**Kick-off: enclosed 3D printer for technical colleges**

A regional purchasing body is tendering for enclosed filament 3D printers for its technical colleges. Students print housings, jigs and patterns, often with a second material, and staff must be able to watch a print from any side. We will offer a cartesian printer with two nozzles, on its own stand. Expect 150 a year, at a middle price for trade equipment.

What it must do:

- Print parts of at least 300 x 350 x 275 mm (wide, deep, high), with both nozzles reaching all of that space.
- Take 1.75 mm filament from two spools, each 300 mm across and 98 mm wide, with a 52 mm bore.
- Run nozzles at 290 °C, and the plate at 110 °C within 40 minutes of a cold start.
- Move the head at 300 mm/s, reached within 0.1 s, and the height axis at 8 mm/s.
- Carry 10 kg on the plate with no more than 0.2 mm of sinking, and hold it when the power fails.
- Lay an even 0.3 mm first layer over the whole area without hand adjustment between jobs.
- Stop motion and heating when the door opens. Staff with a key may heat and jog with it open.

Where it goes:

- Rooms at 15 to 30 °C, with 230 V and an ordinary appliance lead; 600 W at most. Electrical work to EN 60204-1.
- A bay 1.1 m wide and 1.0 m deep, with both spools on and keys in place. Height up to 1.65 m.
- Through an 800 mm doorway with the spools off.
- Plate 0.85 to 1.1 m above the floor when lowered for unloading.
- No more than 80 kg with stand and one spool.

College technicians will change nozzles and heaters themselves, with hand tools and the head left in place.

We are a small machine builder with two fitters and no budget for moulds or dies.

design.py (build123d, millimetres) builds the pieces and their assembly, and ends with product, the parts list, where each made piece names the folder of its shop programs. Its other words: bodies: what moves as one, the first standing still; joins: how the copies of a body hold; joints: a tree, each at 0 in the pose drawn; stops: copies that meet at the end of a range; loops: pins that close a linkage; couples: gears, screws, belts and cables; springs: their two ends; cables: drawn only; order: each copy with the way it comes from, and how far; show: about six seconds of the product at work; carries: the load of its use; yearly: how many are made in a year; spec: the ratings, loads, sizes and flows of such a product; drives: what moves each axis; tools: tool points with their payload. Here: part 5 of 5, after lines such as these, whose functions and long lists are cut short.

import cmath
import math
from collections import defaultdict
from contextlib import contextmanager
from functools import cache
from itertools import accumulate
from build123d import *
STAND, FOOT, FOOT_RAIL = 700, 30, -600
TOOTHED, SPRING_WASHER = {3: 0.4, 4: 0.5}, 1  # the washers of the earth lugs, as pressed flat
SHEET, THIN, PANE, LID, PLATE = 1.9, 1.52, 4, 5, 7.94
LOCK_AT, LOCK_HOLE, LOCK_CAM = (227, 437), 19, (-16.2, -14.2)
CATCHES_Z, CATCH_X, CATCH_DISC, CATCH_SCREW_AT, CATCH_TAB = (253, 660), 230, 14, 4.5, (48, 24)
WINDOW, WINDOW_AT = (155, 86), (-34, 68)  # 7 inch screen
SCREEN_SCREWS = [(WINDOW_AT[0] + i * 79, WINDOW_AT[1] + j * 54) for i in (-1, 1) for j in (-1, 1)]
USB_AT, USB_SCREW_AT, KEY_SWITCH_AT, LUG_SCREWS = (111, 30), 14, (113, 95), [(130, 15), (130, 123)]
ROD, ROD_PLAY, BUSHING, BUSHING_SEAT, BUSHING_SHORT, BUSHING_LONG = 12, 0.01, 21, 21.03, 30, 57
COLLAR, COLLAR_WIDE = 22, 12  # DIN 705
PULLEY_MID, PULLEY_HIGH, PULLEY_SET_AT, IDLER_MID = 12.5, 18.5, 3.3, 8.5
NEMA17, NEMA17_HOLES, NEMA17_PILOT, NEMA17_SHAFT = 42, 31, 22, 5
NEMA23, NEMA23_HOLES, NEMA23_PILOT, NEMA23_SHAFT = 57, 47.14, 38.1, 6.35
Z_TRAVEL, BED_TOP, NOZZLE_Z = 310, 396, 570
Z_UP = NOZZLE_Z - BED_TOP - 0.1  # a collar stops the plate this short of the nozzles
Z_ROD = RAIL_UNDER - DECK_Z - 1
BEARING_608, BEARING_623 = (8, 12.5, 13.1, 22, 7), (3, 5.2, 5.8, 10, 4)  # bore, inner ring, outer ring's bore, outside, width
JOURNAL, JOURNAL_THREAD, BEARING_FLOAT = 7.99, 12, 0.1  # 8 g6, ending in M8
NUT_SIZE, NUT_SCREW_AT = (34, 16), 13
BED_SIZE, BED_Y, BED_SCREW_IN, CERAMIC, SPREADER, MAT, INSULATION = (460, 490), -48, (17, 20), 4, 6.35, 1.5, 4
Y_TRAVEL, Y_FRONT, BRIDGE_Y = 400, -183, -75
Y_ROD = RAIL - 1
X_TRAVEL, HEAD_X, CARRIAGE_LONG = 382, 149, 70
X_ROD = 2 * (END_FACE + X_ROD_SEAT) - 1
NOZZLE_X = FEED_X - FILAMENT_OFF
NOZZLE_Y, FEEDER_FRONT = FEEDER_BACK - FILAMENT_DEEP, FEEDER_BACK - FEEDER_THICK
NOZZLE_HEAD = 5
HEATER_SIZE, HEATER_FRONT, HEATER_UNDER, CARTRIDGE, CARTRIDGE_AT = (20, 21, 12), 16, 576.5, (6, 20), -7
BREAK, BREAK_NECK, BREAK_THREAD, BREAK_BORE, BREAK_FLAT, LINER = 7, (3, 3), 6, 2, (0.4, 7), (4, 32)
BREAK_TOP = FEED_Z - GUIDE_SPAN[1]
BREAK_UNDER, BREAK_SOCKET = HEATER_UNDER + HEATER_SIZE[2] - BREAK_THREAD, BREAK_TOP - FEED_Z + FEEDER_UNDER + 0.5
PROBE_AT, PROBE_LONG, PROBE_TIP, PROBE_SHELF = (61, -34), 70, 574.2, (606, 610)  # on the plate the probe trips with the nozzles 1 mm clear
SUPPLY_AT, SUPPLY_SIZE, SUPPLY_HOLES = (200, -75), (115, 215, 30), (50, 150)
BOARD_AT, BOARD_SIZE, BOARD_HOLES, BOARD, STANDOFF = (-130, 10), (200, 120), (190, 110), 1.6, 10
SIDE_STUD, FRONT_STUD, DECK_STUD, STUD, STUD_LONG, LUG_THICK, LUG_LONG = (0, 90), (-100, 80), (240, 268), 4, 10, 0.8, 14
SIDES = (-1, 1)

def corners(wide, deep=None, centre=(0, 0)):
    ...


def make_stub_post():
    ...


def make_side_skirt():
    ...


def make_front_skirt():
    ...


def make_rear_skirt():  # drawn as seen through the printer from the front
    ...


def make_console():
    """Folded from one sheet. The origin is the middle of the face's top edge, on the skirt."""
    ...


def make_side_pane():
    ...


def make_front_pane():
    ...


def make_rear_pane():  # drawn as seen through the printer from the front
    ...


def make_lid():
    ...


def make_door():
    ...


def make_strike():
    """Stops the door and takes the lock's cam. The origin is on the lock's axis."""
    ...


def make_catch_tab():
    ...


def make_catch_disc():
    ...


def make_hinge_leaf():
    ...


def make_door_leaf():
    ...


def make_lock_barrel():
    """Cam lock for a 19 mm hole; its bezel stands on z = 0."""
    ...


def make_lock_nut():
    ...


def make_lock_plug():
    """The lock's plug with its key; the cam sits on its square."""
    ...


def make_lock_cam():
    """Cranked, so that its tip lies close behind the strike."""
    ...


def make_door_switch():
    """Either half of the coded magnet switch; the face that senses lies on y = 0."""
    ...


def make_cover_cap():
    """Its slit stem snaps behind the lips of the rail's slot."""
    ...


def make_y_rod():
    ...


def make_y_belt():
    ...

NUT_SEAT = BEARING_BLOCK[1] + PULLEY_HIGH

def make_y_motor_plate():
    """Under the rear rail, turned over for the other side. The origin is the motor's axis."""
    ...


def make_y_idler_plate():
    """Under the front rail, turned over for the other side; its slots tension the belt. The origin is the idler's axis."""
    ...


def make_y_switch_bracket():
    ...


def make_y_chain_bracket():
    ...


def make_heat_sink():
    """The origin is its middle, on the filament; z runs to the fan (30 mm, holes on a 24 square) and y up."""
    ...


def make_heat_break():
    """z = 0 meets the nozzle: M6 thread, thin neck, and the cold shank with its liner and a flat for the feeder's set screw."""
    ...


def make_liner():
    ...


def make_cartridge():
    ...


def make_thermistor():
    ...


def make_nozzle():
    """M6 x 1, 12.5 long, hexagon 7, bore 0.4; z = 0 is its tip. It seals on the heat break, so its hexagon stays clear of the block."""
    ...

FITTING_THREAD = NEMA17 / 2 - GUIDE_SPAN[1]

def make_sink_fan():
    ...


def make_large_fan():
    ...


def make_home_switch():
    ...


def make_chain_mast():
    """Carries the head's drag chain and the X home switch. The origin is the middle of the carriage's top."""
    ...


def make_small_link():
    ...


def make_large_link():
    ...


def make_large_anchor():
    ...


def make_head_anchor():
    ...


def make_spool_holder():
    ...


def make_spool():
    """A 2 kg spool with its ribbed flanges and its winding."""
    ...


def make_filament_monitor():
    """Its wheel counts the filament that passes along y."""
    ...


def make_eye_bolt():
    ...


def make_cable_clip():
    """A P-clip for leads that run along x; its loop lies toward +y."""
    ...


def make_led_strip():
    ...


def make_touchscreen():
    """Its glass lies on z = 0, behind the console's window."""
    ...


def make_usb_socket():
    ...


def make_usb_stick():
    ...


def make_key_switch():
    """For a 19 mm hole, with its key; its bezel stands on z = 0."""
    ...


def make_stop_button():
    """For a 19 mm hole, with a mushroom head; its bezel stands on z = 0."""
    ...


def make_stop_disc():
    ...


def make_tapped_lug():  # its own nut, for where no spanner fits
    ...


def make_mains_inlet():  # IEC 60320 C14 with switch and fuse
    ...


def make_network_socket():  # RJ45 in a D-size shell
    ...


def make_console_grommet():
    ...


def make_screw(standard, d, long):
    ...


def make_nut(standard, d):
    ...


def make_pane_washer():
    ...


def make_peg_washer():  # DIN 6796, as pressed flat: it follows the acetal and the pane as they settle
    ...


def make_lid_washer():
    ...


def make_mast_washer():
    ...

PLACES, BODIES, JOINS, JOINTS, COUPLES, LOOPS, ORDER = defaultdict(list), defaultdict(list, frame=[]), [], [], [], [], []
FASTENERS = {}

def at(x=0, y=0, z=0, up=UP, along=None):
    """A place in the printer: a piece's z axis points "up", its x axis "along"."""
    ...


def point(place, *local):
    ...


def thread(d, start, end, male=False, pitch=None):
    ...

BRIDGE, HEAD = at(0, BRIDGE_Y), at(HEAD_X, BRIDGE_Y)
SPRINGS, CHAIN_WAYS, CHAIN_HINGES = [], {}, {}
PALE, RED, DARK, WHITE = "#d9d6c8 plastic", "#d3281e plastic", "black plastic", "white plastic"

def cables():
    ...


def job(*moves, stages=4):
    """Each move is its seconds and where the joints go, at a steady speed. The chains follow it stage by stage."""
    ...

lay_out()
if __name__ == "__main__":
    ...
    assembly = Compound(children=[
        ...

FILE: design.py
        *[place * make_cartridge() for place in PLACES["Cartridge"]],  # Cartridge
        *[place * make_thermistor() for place in PLACES["Thermistor"]],  # Thermistor
        *[place * make_heat_break() for place in PLACES["Heat break"]],  # Heat break
        *[place * make_nozzle() for place in PLACES["Nozzle"]],  # Nozzle
        *[place * make_liner() for place in PLACES["Liner"]],  # Liner
        *[place * make_heat_sink() for place in PLACES["Heat sink"]],  # Heat sink
        *[place * make_sink_fan() for place in PLACES["Sink fan"]],  # Sink fan
        PLACES["Chain mast"][0] * make_chain_mast(),  # Chain mast-1
        *[place * make_home_switch() for place in PLACES["Home switch"]],  # Home switch
        PLACES["Head anchor"][0] * make_head_anchor(),  # Head anchor-1
        PLACES["Mast washer"][0] * make_mast_washer(),  # Mast washer-1
        *[place * make_y_rod() for place in PLACES["Y rod"]],  # Y rod
        *[place * make_y_motor_plate() for place in PLACES["Y motor plate"]],  # Y motor plate
        PLACES["Y switch bracket"][0] * make_y_switch_bracket(),  # Y switch bracket-1
        *[place * make_y_idler_plate() for place in PLACES["Y idler plate"]],  # Y idler plate
        *[place * make_y_belt() for place in PLACES["Y belt"]],  # Y belt
        *[place * make_led_strip() for place in PLACES["LED strip"]],  # LED strip
        PLACES["Stub post"][0] * make_stub_post(),  # Stub post-1
        *[place * make_eye_bolt() for place in PLACES["Eye bolt"]],  # Eye bolt
        PLACES["Large anchor"][0] * make_large_anchor(),  # Large anchor-1
        PLACES["Y chain bracket"][0] * make_y_chain_bracket(),  # Y chain bracket-1
        *[place * make_cable_clip() for place in PLACES["Cable clip"]],  # Cable clip
        *[place * make_small_link() for place in PLACES["Small link"]],  # Small link
        *[place * make_large_link() for place in PLACES["Large link"]],  # Large link
        *[place * make_side_skirt() for place in PLACES["Side skirt"]],  # Side skirt
        PLACES["Rear skirt"][0] * make_rear_skirt(),  # Rear skirt-1
        PLACES["Mains inlet"][0] * make_mains_inlet(),  # Mains inlet-1
        PLACES["Network socket"][0] * make_network_socket(),  # Network socket-1
        *[place * make_large_fan() for place in PLACES["Large fan"]],  # Large fan
        PLACES["Front skirt"][0] * make_front_skirt(),  # Front skirt-1
        PLACES["Console grommet"][0] * make_console_grommet(),  # Console grommet-1
        PLACES["Console"][0] * make_console(),  # Console-1
        *[place * make_tapped_lug() for place in PLACES["Tapped lug"]],  # Tapped lug
        PLACES["Key switch"][0] * make_key_switch(),  # Key switch-1
        PLACES["Stop disc"][0] * make_stop_disc(),  # Stop disc-1
        PLACES["Stop button"][0] * make_stop_button(),  # Stop button-1
        *[place * make_lock_nut() for place in PLACES["Lock nut 19"]],  # Lock nut 19
        PLACES["USB socket"][0] * make_usb_socket(),  # USB socket-1
        PLACES["Touchscreen"][0] * make_touchscreen(),  # Touchscreen-1
        PLACES["USB stick"][0] * make_usb_stick(),  # USB stick-1
        *[place * make_side_pane() for place in PLACES["Side pane"]],  # Side pane
        *[place * make_pane_washer() for place in PLACES["Pane washer"]],  # Pane washer
        PLACES["Rear pane"][0] * make_rear_pane(),  # Rear pane-1
        *[place * make_filament_monitor() for place in PLACES["Filament monitor"]],  # Filament monitor
        PLACES["Front pane"][0] * make_front_pane(),  # Front pane-1
        PLACES["Door"][0] * make_door(),  # Door-1
        *[place * make_hinge_leaf() for place in PLACES["Hinge leaf"]],  # Hinge leaf
        *[place * make_door_leaf() for place in PLACES["Door leaf"]],  # Door leaf
        PLACES["Door switch"][0] * make_door_switch(),  # Door switch-1
        PLACES["Switch magnet"][0] * make_door_switch(),  # Switch magnet-1
        PLACES["Strike"][0] * make_strike(),  # Strike-1
        *[place * make_catch_disc() for place in PLACES["Catch disc"]],  # Catch disc
        *[place * make_catch_tab() for place in PLACES["Catch tab"]],  # Catch tab
        *[place * make_catch_disc() for place in PLACES["Catch magnet"]],  # Catch magnet
        PLACES["Lock barrel"][0] * make_lock_barrel(),  # Lock barrel-1
        PLACES["Lock plug"][0] * make_lock_plug(),  # Lock plug-1
        PLACES["Lock cam"][0] * make_lock_cam(),  # Lock cam-1
        *[place * make_cover_cap() for place in PLACES["Cover cap"]],  # Cover cap
        PLACES["Lid"][0] * make_lid(),  # Lid-1
        *[place * make_lid_washer() for place in PLACES["Lid washer"]],  # Lid washer
        *[place * make_spool_holder() for place in PLACES["Spool holder"]],  # Spool holder
        *[place * make_peg_washer() for place in PLACES["Spring washer M6"]],  # Spring washer M6
        PLACES["Spool"][0] * make_spool(),  # Spool-1
        *[place * make_screw("ISO7380", 3, 10) for place in PLACES["Button screw M3x10"]],  # Button screw M3x10
        *[place * make_screw("ISO7380", 3, 12) for place in PLACES["Button screw M3x12"]],  # Button screw M3x12
        *[place * make_screw("ISO7380", 3, 16) for place in PLACES["Button screw M3x16"]],  # Button screw M3x16
        *[place * make_screw("ISO7380", 3, 6) for place in PLACES["Button screw M3x6"]],  # Button screw M3x6
        *[place * make_screw("ISO7380", 3, 8) for place in PLACES["Button screw M3x8"]],  # Button screw M3x8
        *[place * make_screw("ISO7380", 4, 10) for place in PLACES["Button screw M4x10"]],  # Button screw M4x10
        *[place * make_screw("ISO7380", 4, 12) for place in PLACES["Button screw M4x12"]],  # Button screw M4x12
        *[place * make_screw("ISO7380", 4, 16) for place in PLACES["Button screw M4x16"]],  # Button screw M4x16
        *[place * make_screw("ISO7380", 4, 25) for place in PLACES["Button screw M4x25"]],  # Button screw M4x25
        *[place * make_screw("ISO7380", 4, 30) for place in PLACES["Button screw M4x30"]],  # Button screw M4x30
        *[place * make_screw("ISO7380", 4, 35) for place in PLACES["Button screw M4x35"]],  # Button screw M4x35
        *[place * make_screw("ISO7380", 4, 6) for place in PLACES["Button screw M4x6"]],  # Button screw M4x6
        *[place * make_screw("ISO7380", 4, 8) for place in PLACES["Button screw M4x8"]],  # Button screw M4x8
        *[place * make_screw("ISO7380", 5, 10) for place in PLACES["Button screw M5x10"]],  # Button screw M5x10
        *[place * make_screw("ISO7380", 5, 20) for place in PLACES["Button screw M5x20"]],  # Button screw M5x20
        *[place * make_screw("ISO7380", 5, 25) for place in PLACES["Button screw M5x25"]],  # Button screw M5x25
        *[place * make_screw("ISO7380", 6, 10) for place in PLACES["Button screw M6x10"]],  # Button screw M6x10
        *[place * make_screw("ISO7380", 6, 12) for place in PLACES["Button screw M6x12"]],  # Button screw M6x12
        *[place * make_screw("ISO7380", 6, 16) for place in PLACES["Button screw M6x16"]],  # Button screw M6x16
        PLACES["Button screw M6x60"][0] * make_screw("ISO7380", 6, 60),  # Button screw M6x60-1
        *[place * make_screw("ISO7380", 8, 20) for place in PLACES["Button screw M8x20"]],  # Button screw M8x20
        *[place * make_screw("ISO4762", 3, 10) for place in PLACES["Cap screw M3x10"]],  # Cap screw M3x10
        *[place * make_screw("ISO4762", 3, 16) for place in PLACES["Cap screw M3x16"]],  # Cap screw M3x16
        *[place * make_screw("ISO4762", 3, 30) for place in PLACES["Cap screw M3x30"]],  # Cap screw M3x30
        *[place * make_screw("ISO4762", 3, 8) for place in PLACES["Cap screw M3x8"]],  # Cap screw M3x8
        *[place * make_screw("ISO4762", 4, 12) for place in PLACES["Cap screw M4x12"]],  # Cap screw M4x12
        *[place * make_screw("ISO4762", 4, 14) for place in PLACES["Cap screw M4x14"]],  # Cap screw M4x14
        *[place * make_screw("ISO4762", 4, 30) for place in PLACES["Cap screw M4x30"]],  # Cap screw M4x30
        PLACES["Cap screw M5x30"][0] * make_screw("ISO4762", 5, 30),  # Cap screw M5x30-1
        *[place * make_screw("ISO4762", 5, 6) for place in PLACES["Cap screw M5x6"]],  # Cap screw M5x6
        *[place * make_screw("ISO4762", 6, 16) for place in PLACES["Cap screw M6x16"]],  # Cap screw M6x16
        *[place * make_screw("ISO4762", 6, 30) for place in PLACES["Cap screw M6x30"]],  # Cap screw M6x30
        *[place * make_screw("ISO7046", 5, 20) for place in PLACES["Countersunk screw M5x20"]],  # Countersunk screw M5x20
        *[place * make_nut("ISO10511", 3) for place in PLACES["Lock nut M3"]],  # Lock nut M3
        *[place * make_nut("ISO10511", 4) for place in PLACES["Lock nut M4"]],  # Lock nut M4
        *[place * make_nut("ISO10511", 5) for place in PLACES["Lock nut M5"]],  # Lock nut M5
        *[place * make_nut("ISO10511", 8) for place in PLACES["Lock nut M8"]],  # Lock nut M8
        *[place * make_nut("ISO4032", 3) for place in PLACES["Nut M3"]],  # Nut M3
        *[place * make_nut("ISO4032", 4) for place in PLACES["Nut M4"]],  # Nut M4
        *[place * make_nut("ISO4032", 5) for place in PLACES["Nut M5"]],  # Nut M5
        *[place * make_nut("ISO4032", 6) for place in PLACES["Nut M6"]],  # Nut M6
        *[place * make_nut("ISO4032", 8) for place in PLACES["Nut M8"]],  # Nut M8
        *[place * make_screw("ISO7045", 3, 16) for place in PLACES["Pan screw M3x16"]],  # Pan screw M3x16
        *[place * make_screw("ISO4026", 3, 3) for place in PLACES["Set screw M3x3"]],  # Set screw M3x3
        PLACES["Set screw M3x5"][0] * make_screw("ISO4026", 3, 5),  # Set screw M3x5-1
        *[place * make_screw("ISO4026", 3, 6) for place in PLACES["Set screw M3x6"]],  # Set screw M3x6
        *[place * make_screw("ISO4026", 4, 6) for place in PLACES["Set screw M4x6"]],  # Set screw M4x6
        *[place * make_screw("ISO4026", 6, 6) for place in PLACES["Set screw M6x6"]],  # Set screw M6x6
        *[place * make_screw("ISO4026", 8, 10) for place in PLACES["Set screw M8x10"]],  # Set screw M8x10
        *[place * make_screw("ISO4026", 8, 25) for place in PLACES["Set screw M8x25"]],  # Set screw M8x25
        *[place * make_screw("TAPPING", 2.9, 6.5) for place in PLACES["Tapping screw 2.9x6.5"]],  # Tapping screw 2.9x6.5
        *[place * make_screw("TAPPING", 2.9, 9.5) for place in PLACES["Tapping screw 2.9x9.5"]],  # Tapping screw 2.9x9.5
        *[place * make_nut("ISO4035", 12) for place in PLACES["Thin nut M12"]],  # Thin nut M12
        *[place * make_nut("ISO4035", 8) for place in PLACES["Thin nut M8"]],  # Thin nut M8
    ])


def tapped(d, points, z0, z1):
    return [thread(d, (x, y, z0), (x, y, z1)) for x, y in points]


def made(name, material, finish, **words):
    return {name: {"folder": name.lower().replace(" ", "_"), "material": material, "finish": finish, **words}}


def bought(name, sold_as, material, finish, **words):
    return {name: {"bought": sold_as, "material": material, "finish": finish, **words}}


PROFILE_ALLOY, BAR_ALLOY, SHEET_ALLOY, BRIGHT, BLACK = "aluminium 6063-T6", "aluminium 6061-T6", "aluminium 5052-H32", "aluminium", "black plastic"
SKIRT_GREY, DECK_GREY = "#575c53 paint", "#70726b paint"
AXIS_STEPPER, FEED_STEPPER = "stepper motor NEMA 17 x 48, 1.8 deg, 1.7 A, 0.5 Nm", "stepper motor NEMA 17 x 34, 1.8 deg, 1.3 A, 0.3 Nm"
Z_STEPPER, LEAD_SET = "stepper motor NEMA 23 x 56, 1.8 deg, 2 A, 1.25 Nm", "trapezoidal lead screw Tr12x3 with machined end and acetal nut"
IDLER_UNIT, HINGE_UNIT, LOCK_UNIT = "GT2 idler with ball bearings, bore 5", "polyamide hinge 49 x 52", "cam lock 19 mm with two keys"
SMALL_CHAIN, LARGE_CHAIN = "drag chain 16 x 14, pitch 20, R 20", "drag chain 24 x 20, pitch 30, R 56"


def pulley_thread(bore, hub):
    return [thread(3, (hub / 2, 0, PULLEY_SET_AT), (bore / 2, 0, PULLEY_SET_AT))]


product = {
    "name": "3D printer",
    "yearly": 150,
    "pieces": {
        **made("Post", PROFILE_ALLOY, BRIGHT), **made("Leg", PROFILE_ALLOY, BRIGHT), **made("Rail", PROFILE_ALLOY, BRIGHT), **made("Stub post", PROFILE_ALLOY, BRIGHT),
        **made("Shelf", SHEET_ALLOY, "white paint"), **made("Floor", SHEET_ALLOY, BRIGHT), **made("Deck", SHEET_ALLOY, DECK_GREY),
        **made("Side skirt", SHEET_ALLOY, SKIRT_GREY), **made("Front skirt", SHEET_ALLOY, SKIRT_GREY), **made("Rear skirt", SHEET_ALLOY, SKIRT_GREY),
        **made("Console", SHEET_ALLOY, "#b9bcb5 paint"),
        **made("Side pane", "acrylic", "clear"), **made("Front pane", "acrylic", "clear"), **made("Rear pane", "acrylic", "clear"),
        **made("Lid", "acrylic", "clear"), **made("Door", "acrylic", "clear"), **made("Catch tab", "acrylic", "clear"),
        **made("Strike", "stainless steel 304", "stainless steel"), **made("Catch disc", "stainless steel 430", "stainless steel"),
        **made("Rod holder", BAR_ALLOY, BRIGHT), "Rod foot": {"folder": "rod_holder", "material": BAR_ALLOY, "finish": "black anodised aluminium"},
        **made("Bearing block", BAR_ALLOY, BRIGHT), **made("Bearing spacer", "stainless steel 303", "stainless steel"), **made("Z motor bracket", "steel DC01", "zinc steel"),
        **made("Carrier", SHEET_ALLOY, "white paint"), **made("Carrier rib", PROFILE_ALLOY, BRIGHT), **made("Bushing holder", "acetal (POM)", "#f1efe4 plastic"),
        **made("Heat spreader", BAR_ALLOY, BRIGHT), **made("Insulation", "felt", "black felt"), **made("Probe target", "stainless steel 430", "stainless steel"),
        **made("Y motor plate", BAR_ALLOY, BRIGHT), **made("Y idler plate", BAR_ALLOY, BRIGHT),
        **made("Y switch bracket", SHEET_ALLOY, BRIGHT), **made("Y chain bracket", SHEET_ALLOY, BRIGHT), **made("Fan bracket", SHEET_ALLOY, BRIGHT),
        **made("Bridge end", BAR_ALLOY, BRIGHT), **made("X motor plate", BAR_ALLOY, BRIGHT), **made("Idler fork", BAR_ALLOY, BRIGHT),
        **made("Carriage", BAR_ALLOY, BRIGHT), **made("Extruder mount", BAR_ALLOY, BRIGHT),
        **made("Left feeder", BAR_ALLOY, BRIGHT), **made("Right feeder", BAR_ALLOY, BRIGHT), **made("Pinch lever", BAR_ALLOY, BRIGHT),
        **made("Filament guide", "brass C360", "brass"), **made("Board frame", "PA12", BLACK), **made("Head board", "FR4", BLACK),
        **made("Pivot sleeve", "brass C360", "brass"), **made("Pinch spring", "spring steel", "steel"), **made("Feed wheel", "stainless steel 303", "stainless steel"),
        **made("Fan spacer", "PA12", BLACK), **made("Duct", "PA12", BLACK), **made("Probe bracket", "PA12", BLACK), **made("Chain mast", "PA12", "#e9e6d8 plastic"),
        **made("Heat sink", BAR_ALLOY, "#1c2a8c anodised aluminium"),
        **made("Heat break", "stainless steel 303", "stainless steel", threads=[thread(6, (0, 0, 0), (0, 0, BREAK_THREAD), True)]),
        **made("Heater block", BAR_ALLOY, BRIGHT, threads=[thread(6, (0, 0, -HEATER_SIZE[2] / 2), (0, 0, HEATER_SIZE[2] / 2))]),
        **made("Spool holder", "acetal (POM)", BLACK), **made("Motion board", "FR4", "green plastic"),
        **bought("Foot", "levelling foot 40, M8", "steel", "zinc steel", threads=[thread(8, (0, 0, 17), (0, 0, FOOT + 18), True)]),
        **bought("Gusset", "die-cast corner gusset 40 x 28 for slot 8", "aluminium", "#9a9d9e paint"),
        **bought("Slot nut", "hammer nut M6 for slot 8, with spring", "steel", "zinc steel", threads=[thread(6, (0, 0, -0.6), (0, 0, -7.2))]),
        "Standoff": {"bought": f"STANDOFF M3x{STANDOFF}"}, "Earth stud": {"bought": f"STUD M{STUD}x{STUD_LONG}", "finish": SKIRT_GREY},
        "Nylon washer": {"bought": "NYLON M4"}, "Lid washer": {"bought": "ISO7089 M8"}, "Mast washer": {"bought": "ISO7089 M6"},
        **bought("Pane washer", "nylon washer 6.4 x 14 x 1.2", "PA6", "#e9e6d8 plastic"), **bought("Spring washer", "conical spring washer DIN 6796 4", "spring steel", "zinc steel"),
        **bought("Spring washer M6", "conical spring washer DIN 6796 6", "spring steel", "zinc steel"),
        **{f"Toothed washer M{d}": {"bought": f"toothed lock washer DIN 6798 A for M{d}", "material": "stainless steel", "finish": "stainless steel"} for d in TOOTHED},
        "Catch magnet": {"bought": f"MAGNET {CATCH_DISC}x{PANE}"},
        "Bearing 608 inner": {"bought": "BEARING 608"}, "Bearing 608 outer": {"bought": "BEARING 608"},
        "Bearing 623 inner": {"bought": "BEARING 623"}, "Bearing 623 outer": {"bought": "BEARING 623"},
        **bought("Hinge leaf", HINGE_UNIT, "PA6", BLACK), **bought("Door leaf", HINGE_UNIT, "PA6", BLACK),
        **bought("Lock barrel", LOCK_UNIT, "zinc", "chrome", threads=[thread(LOCK_HOLE, (0, 0, 0), (0, 0, -14), True, 1)]),
        **bought("Lock plug", LOCK_UNIT, "brass", "chrome", threads=[thread(4, (0, 0, LOCK_CAM[0]), (0, 0, LOCK_CAM[0] + 8))]),
        **bought("Lock cam", "cranked cam for a 7 mm square", "steel", "zinc steel"),
        **bought("Lock nut 19", "panel nut M19x1", "steel", "zinc steel", threads=[thread(LOCK_HOLE, (0, 0, 0), (0, 0, 3), False, 1)]),
        **bought("Door switch", "coded magnet safety switch 24 V, two contacts", "PBT-GF30", "#f2d50f plastic"),
        **bought("Switch magnet", "coded actuator for the safety switch", "PBT-GF30", "#f2d50f plastic"),
        **bought("Cover cap", "snap-in cover cap for slot 8", "HDPE", "grey plastic"),
        **{f"{name} rod": {"bought": f"precision shaft 12 h6 x {long:.0f}, hardened 60 HRC and ground", "material": "steel", "finish": "steel"} for name, long in zip("XYZ", (X_ROD, Y_ROD, Z_ROD))},
        **bought("Collar", "shaft collar DIN 705 A 12", "steel", "blackened steel", threads=[thread(6, (0, COLLAR / 2, COLLAR_WIDE / 2), (0, ROD / 2, COLLAR_WIDE / 2))]),
        **bought("Short bushing", "linear ball bushing LM12UU", "steel", "steel", grams=42), **bought("Long bushing", "linear ball bushing LM12LUU", "steel", "steel", grams=80),
        **bought("Retaining ring", "internal retaining ring DIN 472 21 x 1", "spring steel", "blackened steel", flexible=True),
        **bought("Axis motor", AXIS_STEPPER, "steel", "black paint", grams=310, threads=tapped(3, corners(NEMA17_HOLES), 0, -6)),
        **bought("Axis rotor", AXIS_STEPPER, "steel", "steel", grams=70),
        **bought("Feed motor", FEED_STEPPER, "steel", "black paint", grams=190, threads=tapped(3, corners(NEMA17_HOLES), 0, -6)),
        **bought("Feed rotor", FEED_STEPPER, "steel", "steel", grams=40),
        **bought("Z motor", Z_STEPPER, "steel", "black paint", grams=520), **bought("Z rotor", Z_STEPPER, "steel", "steel", grams=200),
        **bought("Axis pulley", "GT2 pulley 20 teeth, bore 5", "aluminium", BRIGHT, threads=pulley_thread(NEMA17_SHAFT, 16)),
        **bought("Z motor pulley", "GT2 pulley 20 teeth, bore 6.35", "aluminium", BRIGHT, threads=pulley_thread(NEMA23_SHAFT, 16)),
        **bought("Screw pulley", "GT2 pulley 40 teeth, bore 8", "aluminium", BRIGHT, threads=pulley_thread(BEARING_608[0], 20)),
        **bought("Idler", IDLER_UNIT, "aluminium", BRIGHT), **bought("Idler sleeve", IDLER_UNIT, "steel", "steel"),
        **bought("X belt", "GT2 toothed belt 9 wide, 1164 long", "rubber", "black rubber"), **bought("Y belt", "GT2 toothed belt 9 wide, 1116 long", "rubber", "black rubber"),
        **bought("Z belt", "GT2 toothed belt 9 wide, endless", "rubber", "black rubber"), **bought("Belt clamp", "toothed clamp plate for GT2, 9 wide", "aluminium", BRIGHT),

        **bought("Lead screw", LEAD_SET, "steel", "steel", threads=[thread(8, (0, 0, 3 - NUT_SEAT), (0, 0, -NUT_SEAT - JOURNAL_THREAD), True)]),
        **bought("Lead nut", LEAD_SET, "acetal (POM)", "#f1efe4 plastic", threads=tapped(4, [(i * NUT_SCREW_AT, 0) for i in SIDES], 0, -13)),
        **bought("Print plate", "white glass-ceramic print plate 460 x 490 x 4", "glass", "#fbf8fb plastic"),
        **bought("Heater mat", "silicone heater mat 230 V 380 W with thermistor, thermostat and thermal fuse", "silicone", "#c8502a rubber"),
        **bought("Bed spacer", "silicone levelling spacer 14 x 8", "silicone", "black rubber"),
        **bought("Liner", "PTFE tube 4 x 2, one end countersunk", "PTFE", "white plastic"),
        **bought("Cartridge", "heater cartridge 6 x 20, 24 V 40 W", "stainless steel", "stainless steel"),
        **bought("Thermistor", "screw-in thermistor 100k, M3", "brass", "brass", threads=[thread(3, (0, 0, 0), (0, 0, -3), True)]),
        **bought("Nozzle", "printer nozzle M6, 0.4 for 1.75 filament", "brass", "brass", threads=[thread(6, (0, 0, NOZZLE_HEAD), (0, 0, BREAK_UNDER - NOZZLE_Z), True)]),
        **bought("Tube fitting", "push-in fitting M6 for 4 mm tube", "brass", "nickel", threads=[thread(6, (0, 0, 0), (0, 0, -FITTING_THREAD), True)]),
        **bought("Sink fan", "fan 30 x 10, 24 V 1 W", "PBT-GF30", BLACK), **bought("Head fan", "fan 40 x 10 with counterbored holes, 24 V 1.5 W", "PBT-GF30", BLACK),
        **bought("Large fan", "fan 80 x 25, 24 V 2 W", "PBT-GF30", BLACK),
        **bought("Probe", "capacitive proximity sensor M12 x 70, 24 V NPN, range 8, for glass, ceramic and metal", "brass", "nickel", grams=35, threads=[thread(12, (0, 0, 0.6), (0, 0, PROBE_LONG - 4), True, 1)]),
        **bought("Home switch", "inductive proximity sensor M8 x 36, 24 V NPN, range 3 on all metals", "stainless steel", "stainless steel", grams=9, threads=[thread(8, (0, 0, 0.6), (0, 0, 32), True, 1)]),
        **bought("Stepper driver", "TB67S249FTG stepper driver module, 4.5 A peak, with heat sink and socket strips", "FR4", BLACK, grams=7),
        **bought("Small link", f"link of {SMALL_CHAIN}", "PA6", BLACK), **bought("Large link", f"link of {LARGE_CHAIN}", "PA6", "#272d33 plastic"),
        **bought("Small anchor", f"fixed end of {SMALL_CHAIN}", "PA6", BLACK), **bought("Large anchor", f"fixed end of {LARGE_CHAIN}", "PA6", "#272d33 plastic"),
        **bought("Bridge anchor", f"moving end, tail inside, of {SMALL_CHAIN}", "PA6", BLACK), **bought("Bed anchor", f"moving end, tail outside, of {SMALL_CHAIN}", "PA6", BLACK),
        **bought("Head anchor", f"moving end of {LARGE_CHAIN}", "PA6", "#272d33 plastic"),
        **bought("Spool", "spool 300 with 2 kg of 1.75 mm filament", "PS", "#43464a plastic", grams=2700, prop=True),
        **bought("Filament monitor", "filament motion sensor with encoder wheel, 5 V", "ABS", "white plastic"),
        **bought("Eye bolt", "eye bolt M6", "steel", "zinc steel", threads=[thread(6, (0, 0, 0), (0, 0, -8), True)]),
        **bought("LED strip", "LED strip 24 V 4 W, warm white, self-adhesive", "PC", "#fff3d6 plastic"),
        **bought("Touchscreen", "7 inch touchscreen display, 24 V 5 W", "glass", "#2c312f plastic", grams=300, threads=tapped(3, [(x - WINDOW_AT[0], s - WINDOW_AT[1]) for x, s in SCREEN_SCREWS], 0, -5)),
        **bought("USB socket", "USB A panel socket", "PVC", BLACK, threads=tapped(3, [(i * USB_SCREW_AT, 0) for i in SIDES], 0, -6)),
        **bought("USB stick", "USB stick", "zinc", "nickel", grams=5, prop=True),
        **bought("Key switch", "key switch 19 mm, 24 V, three contacts, with two keys", "zinc", "chrome", grams=45, threads=[thread(LOCK_HOLE, (0, 0, 0), (0, 0, -14), True, 1)]),
        **bought("Stop button", "emergency stop button 19 mm, latching, with two positively opening contacts", "PA6", RED, grams=40, threads=[thread(LOCK_HOLE, (0, 0, 0), (0, 0, -14), True, 1)]),
        **bought("Stop disc", "yellow disc for an emergency stop button, hole 19", "PVC", "#f2d50f plastic"),
        **bought("Earth lug", "crimp ring terminal 4", "copper", "tin"),
        **bought("Tapped lug", "crimp earth terminal with M3 thread", "brass", "tin", threads=tapped(3, [(0, 0)], 0, 4)),
        **bought("Power supply", "power supply 115/230 V to 24 V 350 W, with selector switch", "aluminium", BRIGHT, grams=760, threads=tapped(4, corners(*SUPPLY_HOLES), 0, 6)),
        **bought("Computer", "fanless industrial computer 24 V 12 W", "aluminium", "dark grey paint", grams=650),
        **bought("Mounting rail", "DIN rail 35 x 7.5", "steel", "zinc steel"),
        **bought("Safety relay", "safety relay 24 V, 45 wide, three contacts 250 V 10 A with reinforced insulation between its terminal rows, with rail clip", "PA6", "#f2d50f plastic", grams=300),
        **bought("Terminals", "terminal blocks, 11 ways, with rail clip", "PA6", "grey plastic", grams=130),
        **bought("Fuse terminals", "fuse terminal blocks with 5 x 20 fuses of 10 A, 2 A and 1 A, and their 0 V terminals, with rail clip", "PA6", "grey plastic", grams=90),
        **bought("Bed relay", "solid state relay 230 V 10 A", "PBT-GF30", BLACK, grams=90),
        **bought("Mains inlet", "IEC C14 mains inlet 250 V with switch and 6.3 A fuse", "PA6", BLACK),
        **bought("Network socket", "RJ45 panel socket", "PA6", BLACK),
        **bought("Large grommet", "rubber grommet 24", "rubber", "black rubber"), **bought("Small grommet", "rubber grommet 14", "rubber", "black rubber"),
        **bought("Cable clip", "cable P-clip for M6", "PA6", "#e9e6d8 plastic"),
        **bought("Console grommet", "rubber grommet 40", "rubber", "black rubber"),
        **FASTENERS,
    },
    "bodies": BODIES,
    "joins": JOINS,
    "joints": JOINTS,
    "couples": COUPLES,
    "loops": LOOPS,
    "springs": SPRINGS,
    "stops": [
        {"joint": "x", "at": -X_TRAVEL / 2 - HEAD_X, "between": ["Carriage-1", "Bridge end-1"]},
        {"joint": "x", "at": X_TRAVEL / 2 - HEAD_X, "between": ["Carriage-1", "Bridge end-2"]},
        {"joint": "y", "at": Y_FRONT - BRIDGE_Y, "between": ["Bridge end-1", "Collar-3"]},
        {"joint": "y", "at": Y_FRONT + Y_TRAVEL - BRIDGE_Y, "between": ["Bridge end-1", "Collar-4"]},
        {"joint": "z", "at": Z_UP - Z_TRAVEL, "between": ["Bushing holder-3", "Collar-1"]},
        {"joint": "z", "at": Z_UP, "between": ["Bushing holder-3", "Collar-2"]},  # the probe trips before it, anywhere over the plate
        {"joint": "door", "at": 0, "between": ["Door-1", "Strike-1"]},
    ],
    # Peak is the holding torque through the gearing; rated is what is left of it at full speed. The Z screws give 30% efficiency.
    "drives": [
        {"joint": "x", "by": ["Axis motor-1", "Axis rotor-1"], "rated": 45, "peak": 78, "speed": 300},
        {"joint": "y", "by": ["Axis motor-2", "Axis rotor-2"], "rated": 45, "peak": 78, "speed": 300},
        {"joint": "y", "by": ["Axis motor-3", "Axis rotor-3"], "rated": 45, "peak": 78, "speed": 300},
        {"joint": "z", "by": ["Z motor-1", "Z rotor-1"], "rated": 800, "peak": 1500, "speed": 8},
        {"joint": "left feed", "by": ["Feed motor-1", "Feed rotor-1"], "rated": 0.22, "peak": 0.3, "speed": 360},
        {"joint": "right feed", "by": ["Feed motor-2", "Feed rotor-2"], "rated": 0.22, "peak": 0.3, "speed": 360},
    ],
    "tools": [
        {"on": "Nozzle-1", "at": point(HEAD, -NOZZLE_X, NOZZLE_Y, NOZZLE_Z), "payload_kg": 0},
        {"on": "Print plate-1", "at": point(at(), 0, BED_Y, BED_TOP), "payload_kg": 10},
    ],
    "carries": [{"on": ["Print plate-1"], "newtons": 100}],
    # Mains, 230 V 2.6 A: inlet with switch and 6.3 A fuse > terminals > power supply.
    # Earth: terminals > floor, rear skirt and carrier; floor > deck, console, front and side skirts; carrier > heat spreader; rear skirt > the stand's shelf. The floor's hammer nuts bite into the frame.
    # Bed rail, 230 V 1.7 A: terminals > safety relay > terminals > bed relay > three cores in the bed's chain > mat with thermostat and thermal fuse. Its thermistor has a lead of its own.
    # Logic rail, 24 V 14.6 A: power supply > fuse terminals > computer (2 A, 0.5 mm2), safety relay (1 A, 0.25 mm2) and motion board (10 A, 1.5 mm2),
    # where a 2 A fuse feeds fans, lights, sensors, the bed relay's input and the 5 V 0.5 A converter.
    # Drive rail, 24 V 6.1 A: the logic rail through the safety relay's 10 A contact and a 7.5 A fuse. The door switch opens it, and with it the bed rail.
    # Set-up mode: the key switch bridges both channels of the door switch, so that with the door open a nozzle can be heated, filament fed and a pause held.
    # The key's third contact and the relay's state go to the computer, which then jogs at 10 mm/s, only while a finger is on the screen, and which resets the relay.
    # The stop button's two contacts lie in both channels ahead of door switch and key, whose leads meet in the console. After a stop, the relay is reset only at a touch on the screen.
    # Six 4.5 A drivers with heat sinks stand in a row in the air of their own fan, set to the motors' 1.3 to 2 A (2.6 W and 40 K at most); a driver's fault stops the print.
    # X motor through the bridge's chain, both Y motors (one wired to turn the other way) up the rear posts, Z motor in the base, both feed motors through the head's chain.
    # The head's 20 cores end on its board, which shares them out to both motors, two heaters and the part fan (MOSFETs), four fans (24 V), two thermistors (analogue inputs), the probe and the X home switch.
    # The thermistors have a return core of their own, which meets ground only on the motion board, so that the fans' current stays out of their reading.
    # The proximity sensors go to optocouplers and both filament monitors to inputs; chamber fans and bed relay to MOSFETs, each with a diode across it; lights, bay fan and driver fan to 24 V.
    # The computer drives the screen, the USB socket and the network socket, and commands the motion board by USB.
    "cables": cables(),
    "order": ORDER,
    "show": [
        *job(
            (1.2, {"z": Z_UP - 0.2, "x": -X_TRAVEL / 2 - HEAD_X, "y": Y_FRONT + Y_TRAVEL - BRIDGE_Y}),
            (0.3, {"x": -290, "y": 240}),
            (0.9, {"x": 0, "left feed": 150}),
            (0.9, {"y": -50, "left feed": 300}),
            (0.9, {"x": -290, "left feed": 450}),
            (0.9, {"y": 240, "left feed": 600}),
            (0.9, {"z": Z_UP - 0.5, "x": -30, "y": -50, "right feed": -200}),
            (1.1, {"z": Z_UP - Z_TRAVEL + 1, "x": 0, "y": 0, "lock": 90}),
        ),
        {"move": {"door": 100}, "seconds": 0.8},
    ],
    "spec": {
        "grams": 62000,
        "volts": 230, "watts": 600,
        "hot": {"Heater mat-1": 110, "Cartridge-1": 290, "Cartridge-2": 290},
        "flows": [{"of": "molten filament", "in": point(HEAD, i * NOZZLE_X, NOZZLE_Y, BREAK_TOP - 2), "out": point(HEAD, i * NOZZLE_X, NOZZLE_Y, NOZZLE_Z + 0.5), "bore": 0.3} for i in SIDES],
    },
}
